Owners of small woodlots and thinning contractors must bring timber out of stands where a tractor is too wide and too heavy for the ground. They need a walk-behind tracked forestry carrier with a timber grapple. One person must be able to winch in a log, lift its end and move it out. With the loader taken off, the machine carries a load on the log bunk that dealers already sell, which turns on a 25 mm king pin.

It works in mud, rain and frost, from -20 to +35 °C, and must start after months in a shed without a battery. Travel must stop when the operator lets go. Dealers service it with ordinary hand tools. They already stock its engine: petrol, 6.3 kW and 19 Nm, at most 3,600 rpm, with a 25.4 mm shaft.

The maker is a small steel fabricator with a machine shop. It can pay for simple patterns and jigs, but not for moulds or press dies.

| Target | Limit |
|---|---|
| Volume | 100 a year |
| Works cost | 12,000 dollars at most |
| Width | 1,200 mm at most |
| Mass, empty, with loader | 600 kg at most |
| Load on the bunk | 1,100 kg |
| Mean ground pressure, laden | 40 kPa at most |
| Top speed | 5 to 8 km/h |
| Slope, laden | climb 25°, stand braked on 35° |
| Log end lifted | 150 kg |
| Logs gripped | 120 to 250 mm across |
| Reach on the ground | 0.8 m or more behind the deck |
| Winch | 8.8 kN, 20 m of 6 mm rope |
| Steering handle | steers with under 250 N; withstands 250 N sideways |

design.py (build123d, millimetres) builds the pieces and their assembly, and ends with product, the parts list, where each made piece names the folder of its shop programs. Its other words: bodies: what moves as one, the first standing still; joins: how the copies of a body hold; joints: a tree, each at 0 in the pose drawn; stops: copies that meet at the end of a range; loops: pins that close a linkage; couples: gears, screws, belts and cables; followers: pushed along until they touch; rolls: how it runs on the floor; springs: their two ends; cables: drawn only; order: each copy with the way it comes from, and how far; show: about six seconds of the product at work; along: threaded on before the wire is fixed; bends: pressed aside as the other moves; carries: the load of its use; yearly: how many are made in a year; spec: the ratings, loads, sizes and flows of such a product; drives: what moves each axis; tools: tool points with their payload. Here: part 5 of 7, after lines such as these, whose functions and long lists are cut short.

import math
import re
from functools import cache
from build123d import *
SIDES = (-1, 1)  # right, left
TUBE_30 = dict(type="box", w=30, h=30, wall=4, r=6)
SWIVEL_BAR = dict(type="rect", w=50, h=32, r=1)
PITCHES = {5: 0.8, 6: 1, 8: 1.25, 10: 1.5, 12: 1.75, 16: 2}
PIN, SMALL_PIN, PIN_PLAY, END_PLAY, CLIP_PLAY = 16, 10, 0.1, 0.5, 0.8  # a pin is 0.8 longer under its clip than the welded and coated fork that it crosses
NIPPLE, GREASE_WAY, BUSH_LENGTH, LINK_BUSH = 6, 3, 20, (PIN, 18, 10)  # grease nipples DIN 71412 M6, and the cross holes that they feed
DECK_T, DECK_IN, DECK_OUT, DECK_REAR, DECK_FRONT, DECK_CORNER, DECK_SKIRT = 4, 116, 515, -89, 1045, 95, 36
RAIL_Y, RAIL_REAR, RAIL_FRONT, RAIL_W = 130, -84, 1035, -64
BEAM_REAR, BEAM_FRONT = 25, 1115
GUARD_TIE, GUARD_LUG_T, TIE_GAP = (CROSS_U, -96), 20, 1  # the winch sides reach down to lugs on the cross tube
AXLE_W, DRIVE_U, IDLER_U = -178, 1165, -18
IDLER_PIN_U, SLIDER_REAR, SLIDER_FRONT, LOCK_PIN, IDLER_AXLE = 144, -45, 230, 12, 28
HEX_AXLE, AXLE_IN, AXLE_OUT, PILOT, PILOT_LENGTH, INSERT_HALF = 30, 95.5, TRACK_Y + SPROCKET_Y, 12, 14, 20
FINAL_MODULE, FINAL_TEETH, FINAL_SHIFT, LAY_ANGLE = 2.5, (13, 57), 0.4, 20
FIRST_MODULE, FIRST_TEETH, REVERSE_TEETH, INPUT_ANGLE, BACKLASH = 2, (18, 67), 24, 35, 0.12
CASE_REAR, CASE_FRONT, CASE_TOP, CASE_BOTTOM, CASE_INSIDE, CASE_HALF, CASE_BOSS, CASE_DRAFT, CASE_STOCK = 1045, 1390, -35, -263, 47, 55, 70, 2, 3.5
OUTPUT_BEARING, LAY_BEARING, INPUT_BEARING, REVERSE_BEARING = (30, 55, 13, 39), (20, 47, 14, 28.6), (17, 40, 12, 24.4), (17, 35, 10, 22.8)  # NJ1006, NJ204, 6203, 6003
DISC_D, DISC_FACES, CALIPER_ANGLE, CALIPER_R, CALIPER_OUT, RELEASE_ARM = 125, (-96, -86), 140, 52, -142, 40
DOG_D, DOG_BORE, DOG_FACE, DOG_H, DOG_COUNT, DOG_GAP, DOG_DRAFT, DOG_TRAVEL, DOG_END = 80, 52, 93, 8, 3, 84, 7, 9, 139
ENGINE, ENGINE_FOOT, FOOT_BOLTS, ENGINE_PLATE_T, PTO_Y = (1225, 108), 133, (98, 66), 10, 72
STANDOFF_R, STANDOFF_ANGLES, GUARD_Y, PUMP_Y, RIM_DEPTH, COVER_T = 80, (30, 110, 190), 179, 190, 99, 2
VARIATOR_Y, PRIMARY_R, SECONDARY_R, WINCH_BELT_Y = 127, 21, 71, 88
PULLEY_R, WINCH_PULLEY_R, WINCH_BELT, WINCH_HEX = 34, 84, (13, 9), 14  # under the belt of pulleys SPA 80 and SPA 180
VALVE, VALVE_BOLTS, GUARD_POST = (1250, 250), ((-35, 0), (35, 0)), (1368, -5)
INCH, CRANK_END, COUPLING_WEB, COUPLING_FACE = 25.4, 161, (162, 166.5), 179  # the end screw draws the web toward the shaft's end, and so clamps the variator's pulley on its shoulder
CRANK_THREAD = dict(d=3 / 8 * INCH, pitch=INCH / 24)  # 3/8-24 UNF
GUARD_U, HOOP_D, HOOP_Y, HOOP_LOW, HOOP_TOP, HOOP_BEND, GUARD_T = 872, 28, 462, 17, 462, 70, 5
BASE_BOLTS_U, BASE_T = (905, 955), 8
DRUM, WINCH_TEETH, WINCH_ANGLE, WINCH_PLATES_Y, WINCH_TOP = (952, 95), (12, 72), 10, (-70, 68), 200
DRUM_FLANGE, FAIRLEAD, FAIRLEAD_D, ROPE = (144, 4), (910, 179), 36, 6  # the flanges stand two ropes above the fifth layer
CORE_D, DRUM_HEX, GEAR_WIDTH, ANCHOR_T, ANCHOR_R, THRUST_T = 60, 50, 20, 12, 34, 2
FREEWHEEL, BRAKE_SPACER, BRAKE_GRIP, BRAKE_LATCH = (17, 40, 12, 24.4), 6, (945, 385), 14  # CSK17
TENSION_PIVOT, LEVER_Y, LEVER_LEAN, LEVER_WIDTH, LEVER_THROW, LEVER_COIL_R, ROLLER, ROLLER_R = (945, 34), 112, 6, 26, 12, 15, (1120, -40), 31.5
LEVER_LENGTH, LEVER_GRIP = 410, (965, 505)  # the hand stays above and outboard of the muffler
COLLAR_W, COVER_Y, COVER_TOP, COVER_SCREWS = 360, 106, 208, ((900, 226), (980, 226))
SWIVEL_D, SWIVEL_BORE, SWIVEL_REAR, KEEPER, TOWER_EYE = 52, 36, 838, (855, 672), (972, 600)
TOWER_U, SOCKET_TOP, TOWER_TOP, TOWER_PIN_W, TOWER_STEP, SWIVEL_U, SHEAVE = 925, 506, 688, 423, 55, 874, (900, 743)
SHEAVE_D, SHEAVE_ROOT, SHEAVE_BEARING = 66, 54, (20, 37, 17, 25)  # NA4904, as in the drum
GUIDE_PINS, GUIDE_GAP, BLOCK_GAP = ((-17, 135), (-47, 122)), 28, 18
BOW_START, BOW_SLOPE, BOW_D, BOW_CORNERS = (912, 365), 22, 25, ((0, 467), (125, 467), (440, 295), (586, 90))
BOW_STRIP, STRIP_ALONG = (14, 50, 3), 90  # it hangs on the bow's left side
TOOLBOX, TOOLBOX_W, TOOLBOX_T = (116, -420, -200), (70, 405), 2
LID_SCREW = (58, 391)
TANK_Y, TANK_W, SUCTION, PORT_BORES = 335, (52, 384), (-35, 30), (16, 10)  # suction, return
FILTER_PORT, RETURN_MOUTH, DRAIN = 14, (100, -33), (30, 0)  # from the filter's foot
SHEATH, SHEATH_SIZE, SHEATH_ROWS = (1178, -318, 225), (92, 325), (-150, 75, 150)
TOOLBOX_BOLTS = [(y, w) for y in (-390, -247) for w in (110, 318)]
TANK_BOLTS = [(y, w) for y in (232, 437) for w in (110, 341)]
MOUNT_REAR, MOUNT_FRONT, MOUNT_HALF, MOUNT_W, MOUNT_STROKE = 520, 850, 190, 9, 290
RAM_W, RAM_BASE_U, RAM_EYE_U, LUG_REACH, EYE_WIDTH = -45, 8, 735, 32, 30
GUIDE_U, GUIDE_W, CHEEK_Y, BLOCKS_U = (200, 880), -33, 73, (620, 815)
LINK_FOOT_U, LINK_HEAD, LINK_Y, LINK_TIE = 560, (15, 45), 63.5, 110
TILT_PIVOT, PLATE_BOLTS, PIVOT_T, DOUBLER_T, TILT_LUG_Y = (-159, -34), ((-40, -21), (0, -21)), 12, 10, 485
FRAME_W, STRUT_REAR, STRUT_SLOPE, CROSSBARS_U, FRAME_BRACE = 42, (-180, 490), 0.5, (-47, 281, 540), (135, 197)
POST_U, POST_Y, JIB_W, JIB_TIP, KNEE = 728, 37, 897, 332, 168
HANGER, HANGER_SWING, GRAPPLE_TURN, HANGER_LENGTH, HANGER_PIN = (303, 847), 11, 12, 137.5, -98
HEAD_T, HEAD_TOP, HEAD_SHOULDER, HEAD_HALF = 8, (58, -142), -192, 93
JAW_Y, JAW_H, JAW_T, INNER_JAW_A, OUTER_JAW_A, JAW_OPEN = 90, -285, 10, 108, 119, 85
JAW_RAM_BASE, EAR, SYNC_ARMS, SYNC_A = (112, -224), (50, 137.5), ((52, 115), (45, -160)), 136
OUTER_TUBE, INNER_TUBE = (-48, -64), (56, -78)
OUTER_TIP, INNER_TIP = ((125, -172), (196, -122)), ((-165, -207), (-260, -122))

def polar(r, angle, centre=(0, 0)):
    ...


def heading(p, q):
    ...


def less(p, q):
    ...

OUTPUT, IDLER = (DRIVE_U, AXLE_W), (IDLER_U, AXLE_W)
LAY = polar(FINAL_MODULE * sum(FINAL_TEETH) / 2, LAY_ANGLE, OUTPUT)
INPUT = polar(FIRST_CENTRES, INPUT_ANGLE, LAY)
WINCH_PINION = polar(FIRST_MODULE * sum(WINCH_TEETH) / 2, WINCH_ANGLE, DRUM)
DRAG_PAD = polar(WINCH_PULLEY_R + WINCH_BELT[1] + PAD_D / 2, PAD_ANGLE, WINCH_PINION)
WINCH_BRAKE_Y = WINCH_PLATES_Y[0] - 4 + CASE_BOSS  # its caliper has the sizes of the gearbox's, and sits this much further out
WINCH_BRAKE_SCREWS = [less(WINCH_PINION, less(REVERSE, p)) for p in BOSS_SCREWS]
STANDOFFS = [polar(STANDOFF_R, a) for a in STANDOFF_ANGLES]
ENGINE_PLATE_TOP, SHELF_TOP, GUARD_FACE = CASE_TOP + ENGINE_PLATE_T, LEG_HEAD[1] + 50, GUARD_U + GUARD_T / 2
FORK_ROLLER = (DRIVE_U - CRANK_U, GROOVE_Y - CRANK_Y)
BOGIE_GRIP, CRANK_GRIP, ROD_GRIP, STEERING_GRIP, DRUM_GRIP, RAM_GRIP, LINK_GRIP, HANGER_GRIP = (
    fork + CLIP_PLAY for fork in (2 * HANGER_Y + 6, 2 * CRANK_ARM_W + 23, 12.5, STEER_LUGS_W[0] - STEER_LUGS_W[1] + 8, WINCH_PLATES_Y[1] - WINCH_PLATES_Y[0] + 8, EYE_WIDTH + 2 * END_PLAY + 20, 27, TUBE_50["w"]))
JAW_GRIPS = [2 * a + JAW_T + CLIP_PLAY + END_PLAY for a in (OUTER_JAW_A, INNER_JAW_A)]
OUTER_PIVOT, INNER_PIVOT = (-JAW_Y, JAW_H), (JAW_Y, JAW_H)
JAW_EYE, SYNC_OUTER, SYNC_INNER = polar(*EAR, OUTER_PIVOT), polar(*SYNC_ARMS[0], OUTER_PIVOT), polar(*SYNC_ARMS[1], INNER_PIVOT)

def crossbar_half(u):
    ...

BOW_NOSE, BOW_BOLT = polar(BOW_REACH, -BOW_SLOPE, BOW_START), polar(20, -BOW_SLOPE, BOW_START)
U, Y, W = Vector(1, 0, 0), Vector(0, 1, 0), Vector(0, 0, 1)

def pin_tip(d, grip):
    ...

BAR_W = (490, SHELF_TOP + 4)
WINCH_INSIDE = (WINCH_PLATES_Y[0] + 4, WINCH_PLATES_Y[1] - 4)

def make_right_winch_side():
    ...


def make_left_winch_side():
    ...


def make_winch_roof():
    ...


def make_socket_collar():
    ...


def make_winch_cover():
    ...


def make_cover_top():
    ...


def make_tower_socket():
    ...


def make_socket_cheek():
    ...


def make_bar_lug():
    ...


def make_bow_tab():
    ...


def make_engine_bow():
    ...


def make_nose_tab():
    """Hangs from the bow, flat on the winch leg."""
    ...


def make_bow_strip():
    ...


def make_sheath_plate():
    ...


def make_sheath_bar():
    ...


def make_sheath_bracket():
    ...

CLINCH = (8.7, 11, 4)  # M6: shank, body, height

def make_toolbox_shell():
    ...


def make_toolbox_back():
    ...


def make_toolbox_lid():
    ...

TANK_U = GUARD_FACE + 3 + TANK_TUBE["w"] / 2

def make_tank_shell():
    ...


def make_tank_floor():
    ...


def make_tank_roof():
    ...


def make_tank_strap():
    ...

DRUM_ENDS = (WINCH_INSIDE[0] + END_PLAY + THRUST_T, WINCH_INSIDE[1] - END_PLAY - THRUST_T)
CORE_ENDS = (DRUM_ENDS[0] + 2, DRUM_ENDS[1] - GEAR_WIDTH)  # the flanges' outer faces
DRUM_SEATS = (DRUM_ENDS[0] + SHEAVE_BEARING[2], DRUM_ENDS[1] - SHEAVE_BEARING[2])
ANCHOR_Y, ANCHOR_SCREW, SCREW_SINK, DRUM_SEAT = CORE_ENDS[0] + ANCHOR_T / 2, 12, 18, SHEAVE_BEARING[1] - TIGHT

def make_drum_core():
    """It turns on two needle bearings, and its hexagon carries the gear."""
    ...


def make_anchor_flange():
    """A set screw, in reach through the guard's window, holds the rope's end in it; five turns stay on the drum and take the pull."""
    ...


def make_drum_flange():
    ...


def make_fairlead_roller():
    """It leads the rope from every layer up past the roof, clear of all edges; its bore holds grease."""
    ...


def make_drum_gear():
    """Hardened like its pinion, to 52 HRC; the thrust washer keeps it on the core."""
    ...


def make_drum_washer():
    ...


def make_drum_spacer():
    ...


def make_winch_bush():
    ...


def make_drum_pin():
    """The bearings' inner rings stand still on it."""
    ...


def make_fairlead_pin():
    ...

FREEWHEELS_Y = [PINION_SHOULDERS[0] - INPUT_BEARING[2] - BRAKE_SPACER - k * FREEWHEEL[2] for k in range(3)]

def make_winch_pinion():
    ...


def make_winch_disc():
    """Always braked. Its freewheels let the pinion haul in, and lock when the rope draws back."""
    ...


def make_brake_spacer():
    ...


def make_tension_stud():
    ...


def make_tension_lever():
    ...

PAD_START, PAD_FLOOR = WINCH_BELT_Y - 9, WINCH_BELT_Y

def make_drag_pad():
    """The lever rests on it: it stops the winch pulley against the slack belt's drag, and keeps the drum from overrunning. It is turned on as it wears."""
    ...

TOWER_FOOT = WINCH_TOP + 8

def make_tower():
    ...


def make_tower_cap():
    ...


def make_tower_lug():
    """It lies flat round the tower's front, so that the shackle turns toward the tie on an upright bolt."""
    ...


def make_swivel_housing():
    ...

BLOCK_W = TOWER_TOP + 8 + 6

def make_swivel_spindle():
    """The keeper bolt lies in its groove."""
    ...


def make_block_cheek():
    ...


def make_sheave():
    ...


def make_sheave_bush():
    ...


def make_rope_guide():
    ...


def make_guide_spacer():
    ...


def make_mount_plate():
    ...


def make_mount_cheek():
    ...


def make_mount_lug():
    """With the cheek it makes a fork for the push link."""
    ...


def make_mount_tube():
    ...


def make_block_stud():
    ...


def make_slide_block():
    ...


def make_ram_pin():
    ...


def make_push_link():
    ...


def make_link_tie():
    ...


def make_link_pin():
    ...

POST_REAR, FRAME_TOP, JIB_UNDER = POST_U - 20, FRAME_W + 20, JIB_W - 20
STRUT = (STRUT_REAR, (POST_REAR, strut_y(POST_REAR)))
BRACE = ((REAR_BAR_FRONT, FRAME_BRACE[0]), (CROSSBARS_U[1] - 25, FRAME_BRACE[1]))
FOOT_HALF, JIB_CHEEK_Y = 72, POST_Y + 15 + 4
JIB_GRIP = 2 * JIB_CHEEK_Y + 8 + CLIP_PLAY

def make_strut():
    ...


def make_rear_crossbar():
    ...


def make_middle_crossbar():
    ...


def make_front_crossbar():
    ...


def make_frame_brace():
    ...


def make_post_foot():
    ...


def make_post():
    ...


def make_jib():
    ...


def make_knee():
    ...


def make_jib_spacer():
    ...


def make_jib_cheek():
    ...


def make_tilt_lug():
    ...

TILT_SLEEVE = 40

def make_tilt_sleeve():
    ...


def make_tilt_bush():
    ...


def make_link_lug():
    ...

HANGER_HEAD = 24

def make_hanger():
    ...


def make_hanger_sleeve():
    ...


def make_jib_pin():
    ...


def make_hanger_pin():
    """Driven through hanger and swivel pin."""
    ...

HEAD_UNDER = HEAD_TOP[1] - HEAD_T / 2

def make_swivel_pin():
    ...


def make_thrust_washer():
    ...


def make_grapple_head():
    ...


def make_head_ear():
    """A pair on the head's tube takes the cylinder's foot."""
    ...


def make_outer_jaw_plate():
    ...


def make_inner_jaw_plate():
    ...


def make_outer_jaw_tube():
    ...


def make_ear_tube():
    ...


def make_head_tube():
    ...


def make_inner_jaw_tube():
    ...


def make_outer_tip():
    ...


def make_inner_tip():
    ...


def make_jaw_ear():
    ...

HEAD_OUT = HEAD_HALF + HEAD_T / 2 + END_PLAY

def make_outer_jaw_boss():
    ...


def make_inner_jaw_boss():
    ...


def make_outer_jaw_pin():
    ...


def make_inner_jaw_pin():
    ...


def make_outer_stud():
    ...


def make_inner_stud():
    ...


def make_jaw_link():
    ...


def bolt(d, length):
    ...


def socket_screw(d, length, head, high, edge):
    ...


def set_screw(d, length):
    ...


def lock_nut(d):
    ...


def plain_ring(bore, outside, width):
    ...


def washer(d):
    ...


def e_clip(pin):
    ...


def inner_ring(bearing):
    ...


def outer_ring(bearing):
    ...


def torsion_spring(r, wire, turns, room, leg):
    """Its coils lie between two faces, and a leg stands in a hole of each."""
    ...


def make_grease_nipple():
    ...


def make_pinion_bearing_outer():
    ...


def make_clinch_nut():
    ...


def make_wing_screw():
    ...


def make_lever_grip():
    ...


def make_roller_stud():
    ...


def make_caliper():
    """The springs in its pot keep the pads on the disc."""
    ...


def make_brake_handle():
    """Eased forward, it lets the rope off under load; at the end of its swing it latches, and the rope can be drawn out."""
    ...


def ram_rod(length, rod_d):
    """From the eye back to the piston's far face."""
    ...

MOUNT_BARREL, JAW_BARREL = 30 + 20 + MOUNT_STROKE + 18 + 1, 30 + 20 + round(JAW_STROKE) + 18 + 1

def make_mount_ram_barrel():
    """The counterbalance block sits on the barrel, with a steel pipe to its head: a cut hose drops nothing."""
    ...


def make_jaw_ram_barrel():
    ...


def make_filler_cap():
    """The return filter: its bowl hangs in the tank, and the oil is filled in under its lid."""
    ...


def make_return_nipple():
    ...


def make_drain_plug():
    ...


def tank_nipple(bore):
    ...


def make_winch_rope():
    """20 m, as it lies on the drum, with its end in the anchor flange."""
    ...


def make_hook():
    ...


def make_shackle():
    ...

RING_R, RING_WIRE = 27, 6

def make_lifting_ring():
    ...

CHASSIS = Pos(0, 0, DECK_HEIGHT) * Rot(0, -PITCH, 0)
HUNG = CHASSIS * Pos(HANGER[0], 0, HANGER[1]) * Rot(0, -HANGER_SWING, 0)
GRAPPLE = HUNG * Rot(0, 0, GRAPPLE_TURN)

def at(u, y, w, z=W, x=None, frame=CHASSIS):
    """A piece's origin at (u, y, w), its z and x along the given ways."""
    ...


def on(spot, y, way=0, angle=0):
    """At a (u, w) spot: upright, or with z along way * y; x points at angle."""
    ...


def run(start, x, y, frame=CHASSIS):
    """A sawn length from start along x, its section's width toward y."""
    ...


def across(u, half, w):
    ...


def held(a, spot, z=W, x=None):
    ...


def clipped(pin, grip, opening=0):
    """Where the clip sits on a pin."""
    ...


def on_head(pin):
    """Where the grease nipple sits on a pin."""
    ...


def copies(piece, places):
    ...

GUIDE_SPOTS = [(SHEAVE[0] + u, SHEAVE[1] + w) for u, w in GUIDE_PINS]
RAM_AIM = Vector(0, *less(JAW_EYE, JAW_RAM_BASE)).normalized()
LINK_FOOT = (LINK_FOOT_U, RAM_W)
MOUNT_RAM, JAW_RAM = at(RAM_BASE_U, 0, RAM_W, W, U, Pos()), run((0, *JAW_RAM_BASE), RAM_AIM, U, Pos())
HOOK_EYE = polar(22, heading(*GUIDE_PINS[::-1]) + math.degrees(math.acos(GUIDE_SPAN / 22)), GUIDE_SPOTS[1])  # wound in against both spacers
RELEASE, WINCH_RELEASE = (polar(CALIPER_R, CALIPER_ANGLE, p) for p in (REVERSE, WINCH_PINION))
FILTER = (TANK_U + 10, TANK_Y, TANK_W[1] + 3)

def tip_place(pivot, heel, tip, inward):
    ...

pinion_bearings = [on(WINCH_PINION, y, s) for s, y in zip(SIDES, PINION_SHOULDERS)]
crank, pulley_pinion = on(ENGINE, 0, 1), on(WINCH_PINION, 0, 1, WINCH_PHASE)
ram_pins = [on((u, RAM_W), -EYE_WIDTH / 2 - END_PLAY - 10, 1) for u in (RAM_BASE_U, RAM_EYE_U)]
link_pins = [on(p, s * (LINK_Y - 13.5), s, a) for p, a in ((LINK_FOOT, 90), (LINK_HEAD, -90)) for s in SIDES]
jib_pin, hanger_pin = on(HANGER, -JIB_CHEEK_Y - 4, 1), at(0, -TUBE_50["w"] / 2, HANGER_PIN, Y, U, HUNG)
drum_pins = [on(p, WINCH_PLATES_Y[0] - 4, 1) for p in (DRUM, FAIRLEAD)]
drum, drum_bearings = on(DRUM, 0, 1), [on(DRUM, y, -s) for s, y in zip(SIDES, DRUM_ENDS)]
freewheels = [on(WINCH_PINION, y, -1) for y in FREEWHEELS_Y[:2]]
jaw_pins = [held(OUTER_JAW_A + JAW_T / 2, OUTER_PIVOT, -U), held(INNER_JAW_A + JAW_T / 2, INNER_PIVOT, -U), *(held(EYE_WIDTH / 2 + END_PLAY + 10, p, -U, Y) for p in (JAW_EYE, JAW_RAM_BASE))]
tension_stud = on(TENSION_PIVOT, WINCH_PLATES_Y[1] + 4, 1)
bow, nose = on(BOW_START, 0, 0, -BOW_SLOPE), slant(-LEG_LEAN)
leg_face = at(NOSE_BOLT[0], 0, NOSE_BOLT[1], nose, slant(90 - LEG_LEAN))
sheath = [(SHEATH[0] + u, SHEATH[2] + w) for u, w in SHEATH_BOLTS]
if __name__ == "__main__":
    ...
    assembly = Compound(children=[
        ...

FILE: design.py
        *copies(lock_nut(10), [at(u, s * RAIL_Y, RAIL_W - 60, -W) for s in SIDES for u in BASE_BOLTS_U]),  # Guard nut
        on(DRUM, WINCH_PLATES_Y[0]) * make_right_winch_side(),  # Right winch side-1
        on(DRUM, WINCH_PLATES_Y[1]) * make_left_winch_side(),  # Left winch side-1
        *copies(bolt(16, 25), [on(GUARD_TIE, y, -s, 30) for s, y in zip(SIDES, WINCH_INSIDE)]),  # Tie bolt
        on(GUARD_TIE, WINCH_PLATES_Y[0] - 4, -1) * plain_ring(17, 30, TIE_GAP),  # Tie shim-1
        at(TOWER_U, 0, WINCH_TOP + 4) * make_winch_roof(),  # Winch roof-1
        at(TOWER_U, 0, COLLAR_W) * make_socket_collar(),  # Socket collar-1
        run((TOWER_U, 0, TOWER_FOOT), W, Y) * make_tower_socket(),  # Tower socket-1
        *copies(make_socket_cheek(), [at(TOWER_U, s * 34, HOOP_TOP) for s in SIDES]),  # Socket cheek
        at(TOWER_U, 0, BAR_W[0] - 8) * make_bar_lug(),  # Bar lug-1
        *copies(make_bow_tab(), [on(BOW_BOLT, s * HOOP_Y) for s in SIDES]),  # Bow tab
        bow * make_engine_bow(),  # Engine bow-1
        *copies(bolt(8, 20), [on(BOW_BOLT, s * (HOOP_Y + 7), s) for s in SIDES]),  # Bow bolt
        *copies(lock_nut(8), [on(BOW_BOLT, s * (HOOP_Y - 3), -s) for s in SIDES]),  # Bow nut
        leg_face * Pos(0, 0, 3) * make_nose_tab(),  # Nose tab-1
        leg_face * Pos(0, 0, 6) * bolt(10, 50),  # Bow nose bolt-1
        leg_face * Pos(0, 0, -TUBE_30["w"]) * Rot(180, 0, 0) * lock_nut(10),  # Bow nose nut-1
        bow * make_sheath_bracket(),  # Sheath bracket-1
        bow * Pos(*BOW_CORNERS[1]) * Rot(0, 0, heading(*BOW_CORNERS[1:3])) * Pos(STRIP_ALONG, (BOW_D + BOW_STRIP[2]) / 2) * make_bow_strip(),  # Bow strip-1
        *copies(make_sheath_plate(), [at(SHEATH[0], SHEATH[1] + y, SHEATH[2]) for y in (0, 33)]),  # Sheath plate
        *copies(make_sheath_bar(), [run((u, SHEATH[1] + 16.5, SHEATH[2] - SHEATH_SIZE[1] / 2), W, Y) for u, _ in sheath[:: len(SHEATH_ROWS)]]),  # Sheath bar
        *copies(socket_screw(6, 45, 10.5, 3.3, 2.8), [on(p, SHEATH[1] - 1.5, -1) for p in sheath]),  # Sheath screw
        *copies(lock_nut(6), [on(p, SHEATH[1] + 34.5, 1) for p in sheath]),  # Sheath nut
        at(GUARD_FACE, 0, 0) * make_toolbox_back(),  # Toolbox back-1
        at(GUARD_FACE, 0, 0) * make_toolbox_shell(),  # Toolbox shell-1
        at(GUARD_FACE, 0, 0) * make_toolbox_lid(),  # Toolbox lid-1
        at(GUARD_FACE + LID_SCREW[0], TOOLBOX[2], LID_SCREW[1], Y) * make_clinch_nut(),  # Lid nut-1
        at(GUARD_FACE + LID_SCREW[0], TOOLBOX[2] + CLINCH[2] + TOOLBOX_T, LID_SCREW[1], Y) * make_wing_screw(),  # Lid screw-1
        run((TANK_U, TANK_Y, TANK_W[0]), W, U) * make_tank_shell(),  # Tank shell-1
        at(TANK_U, TANK_Y, TANK_W[0] - 1.5) * make_tank_floor(),  # Tank floor-1
        at(TANK_U, TANK_Y, TANK_W[1] + 1.5) * make_tank_roof(),  # Tank roof-1
        *copies(make_tank_strap(), [at(GUARD_FACE + 1.5, 0, w) for _, w in TANK_BOLTS[:2]]),  # Tank strap
        at(*FILTER) * make_filler_cap(),  # Filler cap-1
        at(TANK_U + 60, TANK_Y + SUCTION[0], TANK_W[0] + SUCTION[1], U) * tank_nipple(PORT_BORES[0]),  # Suction nipple-1
        at(*FILTER) * make_return_nipple(),  # Return nipple-1
        at(TANK_U + DRAIN[0], TANK_Y + DRAIN[1], TANK_W[0] - 3, -W) * make_drain_plug(),  # Drain plug-1
        *copies(socket_screw(6, 16, 10.5, 3.3, 2.8), [at(GUARD_FACE - GUARD_T, y, w, -U) for y, w in TOOLBOX_BOLTS + TANK_BOLTS]),  # Box screw
        *copies(lock_nut(6), [at(GUARD_FACE + t, y, w, U) for spots, t in ((TOOLBOX_BOLTS, TOOLBOX_T), (TANK_BOLTS, 3)) for y, w in spots]),  # Box nut

        drum * make_drum_core(),  # Drum core-1
        on(DRUM, ANCHOR_Y) * make_anchor_flange(),  # Anchor flange-1
        on(DRUM, CORE_ENDS[1] - DRUM_FLANGE[1] / 2) * make_drum_flange(),  # Drum flange-1
        drum * make_winch_rope(),  # Winch rope-1
        at(DRUM[0] - ANCHOR_R - ROPE / 2 - ANCHOR_SCREW, ANCHOR_Y, DRUM[1], -U) * set_screw(6, ANCHOR_SCREW),  # Rope screw-1
        drum * Pos(0, 0, DRUM_ENDS[1] - GEAR_WIDTH / 2) * make_drum_gear(),  # Drum gear-1
        *copies(inner_ring(SHEAVE_BEARING), drum_bearings),  # Drum bearing inner
        *copies(outer_ring(SHEAVE_BEARING), drum_bearings),  # Drum bearing outer
        run((DRUM[0], DRUM_SEATS[0], DRUM[1]), Y, U) * make_drum_spacer(),  # Drum spacer-1
        *copies(make_drum_washer(), [on(DRUM, y, s) for s, y in zip(SIDES, DRUM_ENDS)]),  # Drum washer
        drum_pins[0] * make_drum_pin(),  # Drum pin-1
        on(FAIRLEAD, 0, 1) * make_fairlead_roller(),  # Fairlead roller-1
        *copies(make_winch_bush(), [on(FAIRLEAD, y + s * THRUST_T, -s) for s, y in zip(SIDES, DRUM_ENDS)]),  # Winch bush
        drum_pins[1] * make_fairlead_pin(),  # Fairlead pin-1
        on_head(drum_pins[1]) * make_grease_nipple(),  # Fairlead nipple-1
        *copies(inner_ring(INPUT_BEARING), pinion_bearings),  # Pinion bearing inner
        *copies(make_pinion_bearing_outer(), pinion_bearings),  # Pinion bearing outer
        pulley_pinion * make_winch_pinion(),  # Winch pinion-1
        on(WINCH_PINION, FREEWHEELS_Y[0] + BRAKE_SPACER / 2, -1) * make_brake_spacer(),  # Brake spacer-1
        *copies(inner_ring(FREEWHEEL), freewheels),  # Freewheel inner
        *copies(outer_ring(FREEWHEEL), freewheels),  # Freewheel outer
        on(WINCH_PINION, 0, -1) * make_winch_disc(),  # Winch disc-1
        on(WINCH_PINION, WINCH_BRAKE_Y) * make_caliper(),  # Winch caliper-1
        on(WINCH_RELEASE, WINCH_BRAKE_Y + CALIPER_OUT) * make_brake_handle(),  # Brake handle-1
        *copies(bolt(8, 16), [on(p, WINCH_BRAKE_Y - CASE_BOSS - 8, -1) for p in WINCH_BRAKE_SCREWS]),  # Winch caliper bolt
        tension_stud * make_tension_stud(),  # Tension stud-1
        on(TENSION_PIVOT, LEVER_Y) * make_tension_lever(),  # Tension lever-1
        on(LEVER_GRIP, LEVER_Y + 3, 1) * make_lever_grip(),  # Lever grip-1
        on(LEVER_GRIP, LEVER_Y - 3, -1) * lock_nut(8),  # Grip nut-1
        on(DRAG_PAD, 0, 1) * make_drag_pad(),  # Drag pad-1

        on(DRAG_PAD, PAD_FLOOR, -1) * socket_screw(8, 40, 13, 8, -0.7),  # Pad screw-1
        on(DRAG_PAD, LEVER_Y + 3, 1) * lock_nut(8),  # Pad nut-1
        on(TENSION_PIVOT, WINCH_PLATES_Y[1] + 4, 1, 180) * torsion_spring(LEVER_COIL_R, 4, 7, LEVER_Y - WINCH_PLATES_Y[1] - 7, 6),  # Lever spring-1
        *copies(e_clip(PIN), [*(clipped(p, DRUM_GRIP, -90) for p in drum_pins), clipped(tension_stud, LEVER_Y + 3.2 - WINCH_PLATES_Y[1] - 4, 180)]),  # Winch clip
        on(ROLLER, 0, 1) * make_roller_stud(),  # Roller stud-1
        on(ROLLER, WINCH_BELT_Y - 7, 1) * plain_ring(17.1, 2 * ROLLER_R, 14),  # Belt roller-1
        on(ROLLER, LEVER_Y + 3, 1) * washer(10),  # Roller washer-1
        on(ROLLER, LEVER_Y + 5, 1) * lock_nut(10),  # Roller nut-1
        on(DRUM, 0) * make_winch_cover(),  # Winch cover-1
        on(DRUM, 0) * make_cover_top(),  # Cover top-1
        *copies(bolt(6, 10), [on(p, WINCH_PLATES_Y[1] + 4 + COVER_T, 1) for p in COVER_SCREWS]),  # Cover bolt

        run((TOWER_U, 0, TOWER_FOOT), W, Y) * make_tower(),  # Tower-1
        at(TOWER_U, 0, TOWER_TOP + 4) * make_tower_cap(),  # Tower cap-1
        at(SWIVEL_REAR, 0, TOWER_TOP - SWIVEL_BAR["h"] / 2) * make_swivel_housing(),  # Swivel housing-1
        on(KEEPER, SWIVEL_BAR["w"] / 2, 1) * bolt(8, 60),  # Keeper bolt-1
        on(KEEPER, -SWIVEL_BAR["w"] / 2, -1) * lock_nut(8),  # Keeper nut-1
        on(TOWER_EYE, 0) * make_tower_lug(),  # Tower lug-1
        at(TOWER_EYE[0], 0, TOWER_EYE[1], -U, Y) * make_shackle(),  # Shackle-1
        at(TOWER_EYE[0], 0, TOWER_EYE[1] + 12) * bolt(8, 35),  # Shackle bolt-1
        at(TOWER_EYE[0], 0, TOWER_EYE[1] - 12, -W) * lock_nut(8),  # Shackle nut-1
        at(SWIVEL_U, 0, BLOCK_W) * make_swivel_spindle(),  # Swivel spindle-1
        *copies(make_block_cheek(), [at(SWIVEL_U, s * (BLOCK_GAP + 5) / 2, BLOCK_W) for s in SIDES]),  # Block cheek
        on(SHEAVE, 0, 1) * make_sheave(),  # Sheave-1
        on(SHEAVE, 0, 1) * make_sheave_bush(),  # Sheave bush-1
        on(SHEAVE, -BLOCK_GAP / 2, 1) * plain_ring(SHEAVE_BEARING[0], SHEAVE_BEARING[3], BLOCK_GAP),  # Sheave bearing inner-1
        on(SHEAVE, -SHEAVE_BEARING[2] / 2, 1) * outer_ring(SHEAVE_BEARING),  # Sheave bearing outer-1
        *copies(make_rope_guide(), [on(SHEAVE, s * (GUIDE_GAP / 2 + 2)) for s in SIDES]),  # Rope guide
        *copies(make_guide_spacer(), [on(p, 0, 1) for p in GUIDE_SPOTS]),  # Guide spacer
        on(SHEAVE, -GUIDE_GAP / 2 - 4, -1) * bolt(10, 50),  # Sheave bolt-1
        on(SHEAVE, GUIDE_GAP / 2 + 4, 1) * plain_ring(10.2, 20, 1),  # Guide disc spring-1
        on(SHEAVE, GUIDE_GAP / 2 + 5, 1) * lock_nut(10),  # Sheave nut-1
        *copies(bolt(6, 45), [on(p, -GUIDE_GAP / 2 - 4, -1) for p in GUIDE_SPOTS]),  # Guide bolt
        *copies(lock_nut(6), [on(p, GUIDE_GAP / 2 + 4, 1) for p in GUIDE_SPOTS]),  # Guide nut
        on(HOOK_EYE, 0, 0, 190) * make_hook(),  # Hook-1

        at(MOUNT_REAR, 0, MOUNT_W) * make_mount_plate(),  # Mount plate-1
        *copies(make_mount_cheek(), [at(MOUNT_REAR, s * CHEEK_Y, RAM_W) for s in SIDES]),  # Mount cheek
        *copies(make_mount_lug(), [on(LINK_FOOT, s * (LINK_Y - 9.5)) for s in SIDES]),  # Mount lug
        across(RAM_EYE_U + LUG_REACH + 30, CHEEK_Y - 4, RAM_W) * make_mount_tube(),  # Mount tube-1
        *copies(make_block_stud(), [on((u, GUIDE_W), s * (CHEEK_Y + 4), s) for s in SIDES for u in BLOCKS_U]),  # Block stud
        *copies(make_slide_block(), [at(u - 30, s * (CHEEK_Y + 17), GUIDE_W) for s in SIDES for u in BLOCKS_U]),  # Slide block
        CHASSIS * MOUNT_RAM * make_mount_ram_barrel(),  # Mount ram barrel-1
        at(RAM_EYE_U, 0, RAM_W) * ram_rod(RAM_EYE_U - RAM_BASE_U - MOUNT_BARREL + 38.5, 25),  # Mount ram rod-1
        *copies(make_ram_pin(), [*ram_pins, *jaw_pins[2:]]),  # Ram pin
        *copies(e_clip(PIN), [clipped(p, RAM_GRIP, a) for p, a in zip([*ram_pins, *jaw_pins[2:]], (-90, -90, 0, 180))]),  # Ram clip
        *copies(make_push_link(), [on(LINK_HEAD, s * LINK_Y, 0, heading(LINK_HEAD, LINK_FOOT)) for s in SIDES]),  # Push link
        *copies(plain_ring(*LINK_BUSH), [on(p, s * (LINK_Y - 5), s) for s in SIDES for p in (LINK_FOOT, LINK_HEAD)]),  # Link bush
        on(polar(LINK_TIE, heading(LINK_HEAD, LINK_FOOT), LINK_HEAD), 5 - LINK_Y) * Rot(0, 0, 90) * make_link_tie(),  # Link tie-1
        *copies(make_link_pin(), link_pins),  # Link pin
        *copies(e_clip(PIN), [clipped(p, LINK_GRIP) for p in link_pins]),  # Link clip

        *copies(make_strut(), [run((STRUT[0][0], s * STRUT[0][1], FRAME_W), Vector(1, -s * STRUT_SLOPE, 0), Y * -s) for s in SIDES]),  # Strut
        across(CROSSBARS_U[0], crossbar_half(CROSSBARS_U[0]), FRAME_W) * make_rear_crossbar(),  # Rear crossbar-1
        across(CROSSBARS_U[1], crossbar_half(CROSSBARS_U[1]), FRAME_W) * make_middle_crossbar(),  # Middle crossbar-1
        across(CROSSBARS_U[2], crossbar_half(CROSSBARS_U[2]), FRAME_W) * make_front_crossbar(),  # Front crossbar-1
        *copies(make_frame_brace(), [run((BRACE[0][0], s * BRACE[0][1], FRAME_TOP - 15), Vector(BRACE[1][0] - BRACE[0][0], s * (BRACE[1][1] - BRACE[0][1]), 0), Y * s) for s in SIDES]),  # Frame brace
        across(POST_U, FOOT_HALF, FRAME_W) * make_post_foot(),  # Post foot-1
        *copies(make_post(), [run((POST_U, s * POST_Y, FRAME_TOP), W, U) for s in SIDES]),  # Post
        *copies(make_jib(), [run((JIB_TIP, s * POST_Y, JIB_W), U, W) for s in SIDES]),  # Jib
        *copies(make_knee(), [run((POST_REAR - KNEE, s * POST_Y, w), U + W * k, W * k) for s in SIDES for w, k in ((FRAME_TOP, 1), (JIB_UNDER, -1))]),  # Knee
        *copies(make_jib_spacer(), [across(u, POST_Y - 15, w) for u, w in ((JIB_TIP + 30, JIB_W), (POST_U, JIB_W), (POST_U, 470))]),  # Jib spacer
        *copies(make_jib_cheek(), [on(HANGER, s * JIB_CHEEK_Y) for s in SIDES]),  # Jib cheek
        on((POST_U + RING_R - 2, JIB_W + 8), -POST_Y - 15 - RING_WIRE / 2, 1) * make_lifting_ring(),  # Lifting ring-1
        *copies(make_link_lug(), [on(LINK_HEAD, s * (LINK_Y + f * 9.5)) for f in (1, -1) for s in SIDES]),  # Link lug
        *copies(make_tilt_lug(), [on(TILT_PIVOT, s * TILT_LUG_Y) for s in SIDES]),  # Tilt lug
        *copies(make_tilt_sleeve(), [on(TILT_PIVOT, s * (DECK_OUT - END_PLAY - TILT_SLEEVE / 2), 1) for s in SIDES]),  # Tilt sleeve
        *copies(make_grease_nipple(), [at(TILT_PIVOT[0] - 18, s * (DECK_OUT - END_PLAY - TILT_SLEEVE / 2), TILT_PIVOT[1], -U) for s in SIDES]),  # Tilt nipple
        *copies(make_tilt_bush(), [on(TILT_PIVOT, s * (DECK_OUT - END_PLAY - TILT_SLEEVE / 2), 1) for s in SIDES]),  # Tilt bush
        *copies(washer(16), [on(TILT_PIVOT, s * y, s * f) for s in SIDES for y, f in ((DECK_OUT + PIVOT_T, 1), (DECK_OUT - TILT_SLEEVE - 1, -1))]),  # Tilt washer
        *copies(bolt(16, 80), [on(TILT_PIVOT, s * (DECK_OUT + PIVOT_T + 3), s) for s in SIDES]),  # Tilt bolt
        *copies(lock_nut(16), [on(TILT_PIVOT, s * (DECK_OUT - TILT_SLEEVE - 4), -s) for s in SIDES]),  # Tilt nut

        run((0, 0, HANGER_HEAD), -W, Y, HUNG) * make_hanger(),  # Hanger-1
        on(HANGER, 0, 1) * make_hanger_sleeve(),  # Hanger sleeve-1
        jib_pin * make_jib_pin(),  # Jib pin-1
        HUNG * make_swivel_pin(),  # Swivel pin-1
        HUNG * Pos(0, 0, HEAD_UNDER - 1.5) * make_thrust_washer(),  # Thrust washer-1
        hanger_pin * make_hanger_pin(),  # Hanger pin-1
        clipped(hanger_pin, HANGER_GRIP) * e_clip(PIN),  # Hanger clip-1
        clipped(jib_pin, JIB_GRIP) * e_clip(PIN),  # Jib clip-1
        on_head(jib_pin) * make_grease_nipple(),  # Jib nipple-1
        GRAPPLE * make_grapple_head(),  # Grapple head-1
        *copies(make_head_ear(), [held(s * (EYE_WIDTH / 2 + END_PLAY + 5), INNER_PIVOT) for s in SIDES]),  # Head ear
        GRAPPLE * JAW_RAM * make_jaw_ram_barrel(),  # Jaw ram barrel-1
        run((0, *JAW_EYE), RAM_AIM, U, GRAPPLE) * ram_rod(math.dist(JAW_EYE, JAW_RAM_BASE) - JAW_BARREL + 38.5, 20),  # Jaw ram rod-1
        *copies(make_outer_jaw_plate(), [held(s * OUTER_JAW_A, OUTER_PIVOT) for s in SIDES]),  # Outer jaw plate
        *copies(make_inner_jaw_plate(), [held(s * INNER_JAW_A, INNER_PIVOT) for s in SIDES]),  # Inner jaw plate
        held(JAW_T / 2 - OUTER_JAW_A, OUTER_PIVOT) * Pos(0, *OUTER_TUBE) * make_outer_jaw_tube(),  # Outer jaw tube-1
        *copies(make_ear_tube(), [run((s * (EYE_WIDTH / 2 + END_PLAY + 10), *OUTER_PIVOT), U * s, Y, GRAPPLE) for s in SIDES]),  # Ear tube
        held(HEAD_T / 2 - HEAD_HALF, INNER_PIVOT) * make_head_tube(),  # Head tube-1
        held(JAW_T / 2 - INNER_JAW_A, INNER_PIVOT) * Pos(0, *INNER_TUBE) * make_inner_jaw_tube(),  # Inner jaw tube-1
        tip_place(OUTER_PIVOT, *OUTER_TIP, 1) * make_outer_tip(),  # Outer tip-1
        tip_place(INNER_PIVOT, *INNER_TIP, -1) * make_inner_tip(),  # Inner tip-1
        *copies(make_jaw_ear(), [held(s * (EYE_WIDTH / 2 + END_PLAY + 5), OUTER_PIVOT) for s in SIDES]),  # Jaw ear
        *copies(make_outer_jaw_boss(), [held(s * (OUTER_JAW_A - JAW_T / 2 + HEAD_OUT) / 2, OUTER_PIVOT, U) for s in SIDES]),  # Outer jaw boss
        *copies(make_inner_jaw_boss(), [held(s * (INNER_JAW_A - JAW_T / 2 + HEAD_OUT) / 2, INNER_PIVOT, U) for s in SIDES]),  # Inner jaw boss
        *copies(make_outer_stud(), [held(s * (OUTER_JAW_A + JAW_T / 2), SYNC_OUTER, U * s) for s in SIDES]),  # Outer stud
        *copies(make_inner_stud(), [held(s * (INNER_JAW_A + JAW_T / 2), SYNC_INNER, U * s) for s in SIDES]),  # Inner stud
        *copies(make_jaw_link(), [held(s * SYNC_A, SYNC_OUTER, U, Vector(0, *less(SYNC_INNER, SYNC_OUTER))) for s in SIDES]),  # Jaw link
        jaw_pins[0] * make_outer_jaw_pin(),  # Outer jaw pin-1
        jaw_pins[1] * make_inner_jaw_pin(),  # Inner jaw pin-1
        *copies(e_clip(PIN), [*(clipped(p, g, 180) for p, g in zip(jaw_pins, JAW_GRIPS)),
                              *(held(s * (SYNC_A + 4.2), p, U * s, -W) for p in (SYNC_OUTER, SYNC_INNER) for s in SIDES)]),  # Jaw clip
        *copies(make_grease_nipple(), [end for p, g in zip(jaw_pins, JAW_GRIPS) for end in (on_head(p), p * Pos(0, 0, pin_tip(PIN, g)))]),  # Jaw nipple
    ])


# ---------------------------------------------------------------- the product
def listed(text):
    """Copies from a list such as "Tie, Guide 2, Stub 1-4"."""
    found = [re.fullmatch(r"(.+?)(?: (\d+)(?:-(\d+))?)?", entry.strip()).groups() for entry in text.split(",")]
    return [f"{name}-{k}" for name, first, last in found for k in range(int(first or 1), int(last or first or 1) + 1)]


def point(u, y, w, frame=CHASSIS):
    return list((frame * Pos(u, y, w)).position)


def way(v, frame=CHASSIS):
    return list((frame * Pos(v)).position - frame.position)


def spot(p, y=0):
    return point(p[0], y, p[1])


def made(material, finish, names):
    return {name: {"folder": name.lower().replace(" ", "_"), "material": material, "finish": finish} for name in names.split(", ")}


def standard(size, names):
    return {name: {"bought": size} for name in names.split(", ")}


def unit(title, material, *parts, **more):
    """A bought unit; parts: (name, finish, grams)."""
    return {name: {"bought": title, "material": material, "finish": finish, "grams": grams, **more} for name, finish, grams in parts}


def thread(d, start, end, male=False, pitch=None):
    return {"male": male, "d": d, "pitch": pitch or PITCHES[d], "from": list(start), "to": list(end)}


S355, GEAR_STEEL, BLACK, ZINC, BRIGHT = "structural steel S355", "case-hardening steel 16MnCr5", "#16171b paint", "zinc steel", "steel"
ENGINE_NAME = "four-stroke petrol motor 270 cc, 6.3 kW, 19 Nm, 3600 rpm, recoil start, 25.4 shaft"
PIECES = {
    **made(S355, BLACK, "Spine rail, Rail sleeve, Track beam, Stub, Cross tube, Cross sleeve, Slide rail, Slide bracket, Guard lug, Skirt doubler, Hose loop, Anchor tube, Tie, Rear outrigger, Outrigger, Front outrigger, Bumper, Guide, Gearbox flange, Ram lug, Bearing holder, Rear hanger, Front hanger, Bogie stop, "
           "Deck rim, Pivot plate, Pivot spigot, Cradle plate, Cradle sleeve, Road axle, Idler slider, Idler axle, Lever lug, Gear lever, Brake bracket, Bracket rib, Crank lug, Upper crank arm, Lower crank arm, Crank hub, "
           "Nose plate, Upper steering lug, Lower steering lug, Yoke post, Cross arm, Lock plate, Yoke cheek, Tiller sleeve, Index lug, Tiller stop, Tiller, Index plate, Tiller cap, Tiller collar, Handle loop, Handle collar, Skid plate, "
           "Engine plate, Winch leg, Leg sleeve, Winch shelf, Shelf stay, Top bar, Belt guard, Guard rim, Guard back, Lower guard back, Belt keeper, Winch cover, Cover top, Socket collar, Nose tab, Bow strip, Pump plate, Hoop, Guard plate, Guard base, Right winch side, Left winch side, Winch roof, Tower socket, "
           "Socket cheek, Bar lug, Bow tab, Engine bow, Sheath bracket, Sheath plate, Toolbox back, Toolbox shell, Toolbox lid, Tank shell, Tank floor, Tank roof, Tank strap, Tension stud, Tension lever, "
           "Tower, Tower cap, Tower lug, Swivel housing, Mount plate, Mount cheek, Mount lug, Mount tube, Block stud, Push link, Link tie, Strut, Rear crossbar, Middle crossbar, Front crossbar, Frame brace, Post foot, Post, "
           "Jib, Knee, Jib spacer, Jib cheek, Link lug, Tilt lug, Tilt sleeve, Hanger, Hanger sleeve, Grapple head, Head tube, Head ear, Outer jaw plate, Inner jaw plate, Outer jaw tube, "
           "Inner jaw tube, Ear tube, Outer tip, Inner tip, Jaw ear, Outer jaw boss, Inner jaw boss, Outer stud, Inner stud, Jaw link"),
    **made("steel DC01", BLACK, "Right deck, Left deck"),
    **made(S355, ZINC, "Push rod, Skid spacer, Standoff, Guard post, Nut bar, Axle spacer, Drive hub, Spring seat, Brake shoe, Drum core, Anchor flange, Drum flange, Brake spacer, Swivel spindle, Block cheek, Sheave bush, Rope guide, Guide spacer"),
    **made("steel C45", ZINC, "Sheave, Fairlead roller, Winch disc"),
    **made(S355, BRIGHT, "Wheel spacer, Idler spacer, Lay spacer, Drum spacer"),
    **made("alloy steel 42CrMo4", ZINC, "Drive axle, Tilt bush, Bogie pin, Crank pin, Rod pin, Steering pin, Drum pin, Fairlead pin, Ram pin, Link pin, Jib pin, Hanger pin, Swivel pin, Outer jaw pin, Inner jaw pin"),
    **made("alloy steel 42CrMo4", BRIGHT, "Shift rod, Winch pinion, Drum gear"),
    **made(GEAR_STEEL, BRIGHT, "Output shaft, Final wheel, Lay shaft, Lay wheel, Input shaft, Sliding pinion, Reverse cluster"),
    **made(GEAR_STEEL, "blackened steel", "Fixed dog, Sliding dog, Spline sleeve"),
    **made("phosphor bronze", "bronze", "Cradle bush, Pilot bush, Shift fork, Winch bush, Drum washer, Thrust washer"),
    **made("phenolic laminate", "#5b4028 plastic", "Shoe lining, Drag pad"),
    **made("cast iron", BLACK, "Right case, Left case"),
    **made("PA6", "#e6e3d8 plastic", "Road wheel, Front road wheel, Hub cap"),
    **made("PA6", "#6f716d plastic", "Idler"),
    **made("PA6", "black plastic", "Drive wheel"),
    **made("HDPE", "#33373d plastic", "Sheath bar"),
    **made("acetal (POM)", "black plastic", "Slide block"),
    **made("spring steel", BRIGHT, "Clutch spring"),
    # Screws are of class 8.8; those in tapped holes, and plain nuts, are set with medium thread locker
    **standard("ISO4017 M6x10", "Cover bolt"), **standard("ISO4017 M6x12", "Shaft bolt"), **standard("ISO4017 M6x25", "Shoe bolt"), **standard("ISO4017 M6x45", "Guide bolt"), **standard("ISO4017 M8x12", "Back bolt"), **standard("ISO4017 M8x16", "Bar bolt, Post bolt, Winch caliper bolt"),
    **standard("ISO4017 M8x20", "Caliper bolt, Valve bolt, Bow bolt, Hand winch bolt"), **standard("ISO4017 M8x25", "Lever bolt, Standoff bolt, Shelf bolt"), **standard("ISO4017 M8x35", "Shackle bolt"), **standard("ISO4017 M8x50", "Skid bolt"),
    **standard("ISO4017 M8x60", "Collar bolt, Keeper bolt"), **standard("ISO4017 M10x80", "Shelf pulley bolt"), **standard("ISO4017 M10x25", "Flange bolt, Nose bolt, Engine bolt"),
    **standard("ISO4017 M10x30", "Lower flange bolt"), **standard("ISO4017 M10x40", "Plate bolt"), **standard("ISO4017 M10x50", "Sheave bolt, Bow nose bolt"), **standard("ISO4017 M10x65", "Bracket bolt"), **standard("ISO4017 M10x150", "Guard bolt"),
    **standard("ISO4017 M12x20", "Hub bolt"), **standard("ISO4017 M12x25", "Axle bolt"), **standard("ISO4017 M16x25", "Tie bolt"), **standard("ISO4017 M16x80", "Tilt bolt"),
    **standard("ISO4762 M8x70", "Case screw"), **standard("ISO4762 M8x40", "Pad screw"), **standard("ISO4762 M6x20", "Pump screw"), **standard("ISO10642 M10x25", "Engine plate screw"),
    **standard("ISO7380 M6x16", "Box screw"), **standard("ISO7380 M6x45", "Sheath screw"), **standard("ISO4026 M6x10", "Collar screw"), **standard("ISO4026 M6x12", "Rope screw"), **standard("ISO4026 M8x16", "Pulley screw"),
    **standard("ISO7040 M6", "Sheath nut, Box nut, Guide nut"), **standard("ISO4032 M6", "Fork nut"), **standard("ISO7040 M8", "Lever nut, Collar nut, Bow nut, Grip nut, Pad nut, Keeper nut, Shackle nut"), **standard("ISO7040 M10", "Plate nut, Bracket nut, Guard nut, Sheave nut, Roller nut, Bow nose nut, Shelf pulley nut"),
    **standard("ISO7040 M16", "Tilt nut"), **standard("CLINCH M6", "Lid nut"), **standard("ISO7089 M10", "Plate washer, Bracket washer, Roller washer"), **standard("ISO7089 M12", "Hub washer"), **standard("ISO7089 M16", "Tilt washer"),
    **standard("DIN137 M8", "Lever spring washer"), **standard("ISO2338 8x20", "Case dowel"),
    **standard("DIN6799 12", "Bogie clip, Steering clip, Winch clip, Ram clip, Link clip, Jib clip, Hanger clip, Jaw clip"), **standard("DIN6799 7", "Crank clip, Rod clip"),
    **standard("BEARING 6004", "Wheel bearing inner, Wheel bearing outer"),
    **unit("sealed ball bearing 6203-2RS, greased for life", "steel", ("Input bearing inner", BRIGHT, 22), ("Input bearing outer", BRIGHT, 43)), **standard("BEARING 6003", "Reverse bearing inner, Reverse bearing outer"),
    **unit("sealed ball bearing 6203 NR, with snap ring", "steel", ("Pinion bearing inner", BRIGHT, 22), ("Pinion bearing outer", BRIGHT, 45)),
    **unit("cam follower KR16", "steel", ("Fork roller", BRIGHT, 19), threads=[thread(6, (0, 0, -8), (0, 0, -16), True)]), **unit("heavy washer DIN 7349 M6", "steel", ("Fork washer", ZINC, 4.6)),
    **unit("flat idler pulley 63 on a sealed ball bearing, stud M10", "steel", ("Roller stud", ZINC, 75), ("Belt roller", ZINC, 180)),
    **unit("spring plunger M10 with ball 6, 60 to 110 N", "steel", ("Detent body", "blackened steel", 7), ("Detent ball", BRIGHT, 1)),
    **unit("spring pin ISO 8752 4x22", "spring steel", ("Fork pin", "blackened steel", 1.4)), **unit("spring pin ISO 8752 6x28", "spring steel", ("Rod dowel", "blackened steel", 3.9)),
    **unit("shim 17x30x1, or as thick as the gap", "steel", ("Tie shim", ZINC, 3.8)), **unit("disc spring DIN 2093 20x10.2x0.8, 650 N as fitted", "spring steel", ("Guide disc spring", "blackened steel", 1.5)),
    **unit("taper plug DIN 906 M12x1.5", "steel", ("Oil plug", ZINC, 7), threads=[thread(12, (0, 0, 0), (0, 0, -10), True, 1.5)]),
    **unit("breather plug, taper thread M12x1.5", "brass", ("Breather", "brass", 28), threads=[thread(12, (0, 0, 0), (0, 0, -12), True, 1.5)]),
    **unit("wing screw DIN 316 M6x8", "steel", ("Lid screw", ZINC, 10), threads=[thread(6, (0, 0, 0), (0, 0, -8), True)]),
    **unit("grease nipple DIN 71412 A, M6", "steel", *((f"{place} nipple", ZINC, 3) for place in ("Bogie", "Steering", "Fairlead", "Tilt", "Jib", "Jaw")), threads=[thread(NIPPLE, (0, 0, 0), (0, 0, -5), True)]),
    **unit("wrapped plain bush ISO 3547 16x18x10, PTFE on sintered bronze, runs dry to 140 MPa", "steel", ("Link bush", "bronze", 4)),
    **unit("oval grommet for a slot 88 x 32", "rubber EPDM", ("Grommet", "black rubber", 7)),
    **unit("cylindrical roller bearing NJ1006, C0 17 kN", "steel", ("Output bearing inner", BRIGHT, 48), ("Output bearing outer", BRIGHT, 76)),
    **unit("cylindrical roller bearing NJ204, C0 22 kN", "steel", ("Lay bearing inner", BRIGHT, 35), ("Lay bearing outer", BRIGHT, 78)),
    **unit("sealed needle bearing NA4904-2RS, C0 20 kN", "steel", ("Sheave bearing inner", BRIGHT, 24), ("Sheave bearing outer", BRIGHT, 56), ("Drum bearing inner", BRIGHT, 24), ("Drum bearing outer", BRIGHT, 56)),
    **unit("sealed freewheel ball bearing CSK17-2RS, 31 Nm rated, 61 Nm at most", "steel", ("Freewheel inner", BRIGHT, 24), ("Freewheel outer", BRIGHT, 46)),
    **unit("sealed insert bearing in an aligning ring 72, hexagon bore 30, eccentric lock", "steel", ("Axle bearing inner", BRIGHT, 300), ("Axle bearing outer", BRIGHT, 260)),
    **unit("shaft seal 30x42x7 NBR", "rubber NBR", ("Output seal", "black rubber", 9)), **unit("shaft seal 17x30x7 FKM", "rubber FKM", ("Shaft seal", "black rubber", 6)),
    **unit("shaft seal 12x19x5 NBR", "rubber NBR", ("Rod seal", "black rubber", 2)),
    **unit("parallel key DIN 6885 8x7x32", "steel", ("Lay key", BRIGHT, 13)),
    **unit("parallel key DIN 6885 5x5x40", "steel", ("Shaft key", BRIGHT, 7.6)), **unit("parallel key DIN 6885 5x5x22", "steel", ("Pulley key", BRIGHT, 4.1)),
    **unit("washer ISO 7094 M6", "steel", ("Shaft washer", ZINC, 5.4)), **unit("large washer 13x50x4", "steel", ("Axle washer", ZINC, 57)), **unit("heavy washer DIN 7349 M8", "steel", ("Standoff washer", ZINC, 9)),
    **unit("ball lock pin 12 x 60", "steel", ("Lock pin", ZINC, 90)),
    **unit("index plunger with a hardened pin 8 and a rest position, M12", "steel", ("Plunger body", "blackened steel", 35), ("Plunger pin", "black plastic", 25)),
    **unit("torsion spring, wire 7, mean diameter 47, 8 turns, 0.36 Nm a degree", "spring steel", ("Balance spring", ZINC, 370)),
    **unit("torsion spring, wire 4, mean diameter 30, 7 turns, wound up 48 degrees to 3.3 Nm", "spring steel", ("Lever spring", ZINC, 68)),
    **unit("fixed handle 26 x 90, stud M8", "plastic", ("Lever grip", "black plastic", 60), threads=[thread(8, (0, 0, 0), (0, 0, -17), True)]),
    **unit("rubber track 380 x 2900, aramid cord, inner drive lugs", "rubber NR", ("Track", "black rubber", 26000)),
    **unit(ENGINE_NAME, "aluminium", ("Engine", "#3a3b3d paint", 18250), ("Crankshaft", BRIGHT, 1050), ("Recoil starter", "#a3162b paint", 1700), ("Fuel tank", "#ecebe4 paint", 1500),
           ("Air cleaner", "black plastic", 600), ("Muffler", "#26272a paint", 1850), ("Engine switch", "#c0281e plastic", 50)),
    **unit("variator drive pulley with flyweight clutch, bore 25.4", "steel", ("Primary pulley", ZINC, 2300)), **unit("variator driven pulley with torque cam, steel hub, bore 17", "steel", ("Secondary pulley", ZINC, 2600)),
    **unit("variator belt 19 x 10", "rubber CR", ("Variator belt", "black rubber", 170)), **unit("cogged V-belt XPA 1150", "rubber CR", ("Winch belt", "black rubber", 130)),
    **unit("V-pulley SPA 80, bore 17", "cast iron", ("Winch drive pulley", "blackened steel", 700)),
    **unit("friction torque limiter, set to 52 Nm, with V-pulley SPA 180, hexagon bore 14", "steel", ("Winch pulley", "blackened steel", 1500), ("Slip hub", ZINC, 480)),
    **unit("brake disc 125 x 10 on a steel hub, bore 17", "steel", ("Brake disc", BRIGHT, 1120)),
    **unit("spring-applied, cable-released brake caliper, clamps with 1.3 kN, sintered pads, with pad adjuster", "steel", ("Caliper", "black paint", 850), ("Release arm", ZINC, 50)),
    **unit("spring-applied brake caliper with a latching hand release, clamps with 1.5 kN, sintered pads, with pad adjuster", "steel", ("Winch caliper", "black paint", 850), ("Brake handle", "black plastic", 220)),
    **unit("gear pump group 1, 5 cc, 18 l/min, 140 bar, pilot 25.4, tang shaft", "steel", ("Pump", "aluminium", 1300), ("Pump shaft", BRIGHT, 55)),
    **unit("Oldham coupling, keyed bore 25.4 with a web for the end screw, to a tang 5", "steel", ("Pump coupling", BRIGHT, 190), ("Coupling slide", BRIGHT, 30)),
    **unit("button head screw 3/8-24 UNF x 1, tightened to 40 Nm", "steel", ("Crank screw", "blackened steel", 19), threads=[thread(start=(0, 0, 0), end=(0, 0, -INCH), male=True, **CRANK_THREAD)]),
    **unit("two-spool hand valve 40 l/min, relief 140 bar, G3/8, with a flow regulator set to 4 l/min", "cast iron", ("Valve", "#55585c paint", 4000), ("Mount lever", "black plastic", 140), ("Grapple lever", "black plastic", 140)),
    **unit("hydraulic cylinder 40/25 x 290, 140 bar, cushioned, with a double counterbalance valve and self-lubricating eyes", "steel", ("Mount ram barrel", BLACK, 3400), ("Mount ram rod", "chrome", 1900)),
    **unit("hydraulic cylinder 40/20 x 67, 140 bar, with self-lubricating eyes", "steel", ("Jaw ram barrel", BLACK, 1400), ("Jaw ram rod", "chrome", 600)),
    **unit("hand winch 500 kg with spur reducer and load brake", "steel", ("Hand winch", "#77797b paint", 1000), ("Hand winch drum", ZINC, 1700), ("Hand winch crank", ZINC, 700)),
    **unit("hold-to-run lever for one or two cables, with return spring, clamp 22", "aluminium", ("Control base", "black plastic", 90), ("Control lever", "aluminium", 50)),
    **unit("latching engine stop switch 1 A, clamp 34", "plastic", ("Stop button", "#c0281e plastic", 60)),
    **unit("tank-top return filter 25 um with filler, breather and elbow, on a weld-in neck", "steel", ("Filler cap", ZINC, 650), ("Return nipple", ZINC, 130)),
    **unit("weld-in hose union with strainer, bore 16", "steel", ("Suction nipple", BLACK, 80)), **unit("magnetic drain plug in a weld-in boss", "steel", ("Drain plug", ZINC, 70)),
    **unit("wire pulley 60 on a flanged bush, bore 10", "steel", ("Shelf pulley", ZINC, 230), ("Shelf pulley bush", ZINC, 22)), **unit("D-shackle bow for a bolt M8", "steel", ("Shackle", ZINC, 65)),
    **unit("steel wire rope 6 mm x 20 m, breaks at 23 kN", "steel", ("Winch rope", BRIGHT, 2800)),
    **unit("ribbed plug for tube 22 x 2", "LDPE", ("Handle plug", "black plastic", 3)),
    **unit("welded ring 6 x 48", "steel", ("Lifting ring", BLACK, 38)),
    **unit("eye hook, grade 80, 1.1 t", "steel", ("Hook", "#e2b22a paint", 300)),
}
PIECES["Engine"]["threads"] = [thread(8, (u, PTO_Y, w), (u, PTO_Y - 18, w)) for u, w in STANDOFFS]
PIECES["Crankshaft"]["threads"] = [thread(start=(0, 0, CRANK_END), end=(0, 0, CRANK_END - 28), **CRANK_THREAD)]
PIECES["Valve"]["threads"] = [thread(8, (u, 0, w), (u, 16, w)) for u, w in VALVE_BOLTS]
PIECES["Axle bearing inner"]["threads"] = [thread(6, (0, 28, INSERT_HALF - 4.5), (0, HEX_AXLE / 2, INSERT_HALF - 4.5))]
PIECES["Winch drive pulley"]["threads"] = [thread(8, (-PULLEY_R, 0, WINCH_BELT_Y), (-8.5, 0, WINCH_BELT_Y))]
PIECES["Roller stud"]["threads"] = [thread(10, (0, 0, LEVER_Y), (0, 0, LEVER_Y + 20), True)]
PIECES["Detent body"]["threads"] = [thread(10, (0, 0, 19), (0, 0, 0), True)]
PIECES["Plunger body"]["threads"] = [thread(12, (0, 0, 0), (0, 0, -8), True, 1.5)]

BODIES, JOINS, JOINTS, STOPS, LOOPS, COUPLES, FOLLOWERS = {"frame": listed("Cross tube")}, [], [], [], [], [], []


def join(how, text):
    """Each group "A: B, C" joins A to B and to C."""
    for group in text.split(";"):
        first, others = group.split(":")
        JOINS.extend([a, b, how] for a in listed(first) for b in listed(others))


def joint(name, kind, base, pieces, centre, axis, span=None, **more):
    """A joint, and the body of the same name that it moves."""
    BODIES[name] = listed(pieces)
    JOINTS.append({"name": name, "type": kind, "on": base, "moves": name, "at": centre, "axis": axis, **({"range": list(span)} if span else {}), **more})


def stop(name, value, pair):
    STOPS.append({"joint": name, "at": value, "between": listed(pair)})


def couple(follower, driver, pair, **more):
    COUPLES.append({"follows": follower, "drive": driver, "between": listed(pair), **more})


def pin_loop(first, second, centre, axis, **more):
    LOOPS.append({"between": [first, second], "at": centre, "axis": axis, **more})


AHEAD, LEFT, UP, JAW_AXIS = way(U), way(Y), way(W), way(U, GRAPPLE)
HANDS = tuple(zip((1, 2), SIDES, ("right", "left")))
FINAL_RATIO, FIRST_RATIO = FINAL_TEETH[1] / FINAL_TEETH[0], FIRST_TEETH[1] / FIRST_TEETH[0]
STEER, IDLER_TRAVEL, TOWER_LIFT = 9.5, BEAM_REAR - IDLER_U - IDLER_AXLE / 2, SOCKET_TOP - TOWER_FOOT
CRANK_SWING = math.degrees(math.asin((FORK_ROLLER[1] + DOG_TRAVEL) / math.hypot(*FORK_ROLLER)) - math.asin(FORK_ROLLER[1] / math.hypot(*FORK_ROLLER)))

# Gearbox: 1.0 l of oil, up to the level plug on level ground; the lay wheel dips 20 in it on slopes to 15 degrees, and still dips at 35; the input's seal is packed with grease; liquid gasket seals the joint of the halves
joint("output", "hinge", "frame", "Output shaft, Final wheel, Pilot bush 1-2, Output bearing inner 1-2, Fixed dog 1-2", spot(OUTPUT), LEFT)
joint("lay shaft", "hinge", "frame", "Lay shaft, Lay wheel, Lay key, Lay spacer, Lay bearing inner 1-2", spot(LAY), LEFT)
joint("input", "hinge", "frame", "Input shaft, Shaft key 2, Input bearing inner 1-2, Secondary pulley, Winch drive pulley, Pulley key, Pulley screw, Shaft washer 2, Shaft bolt 2", spot(INPUT), LEFT)
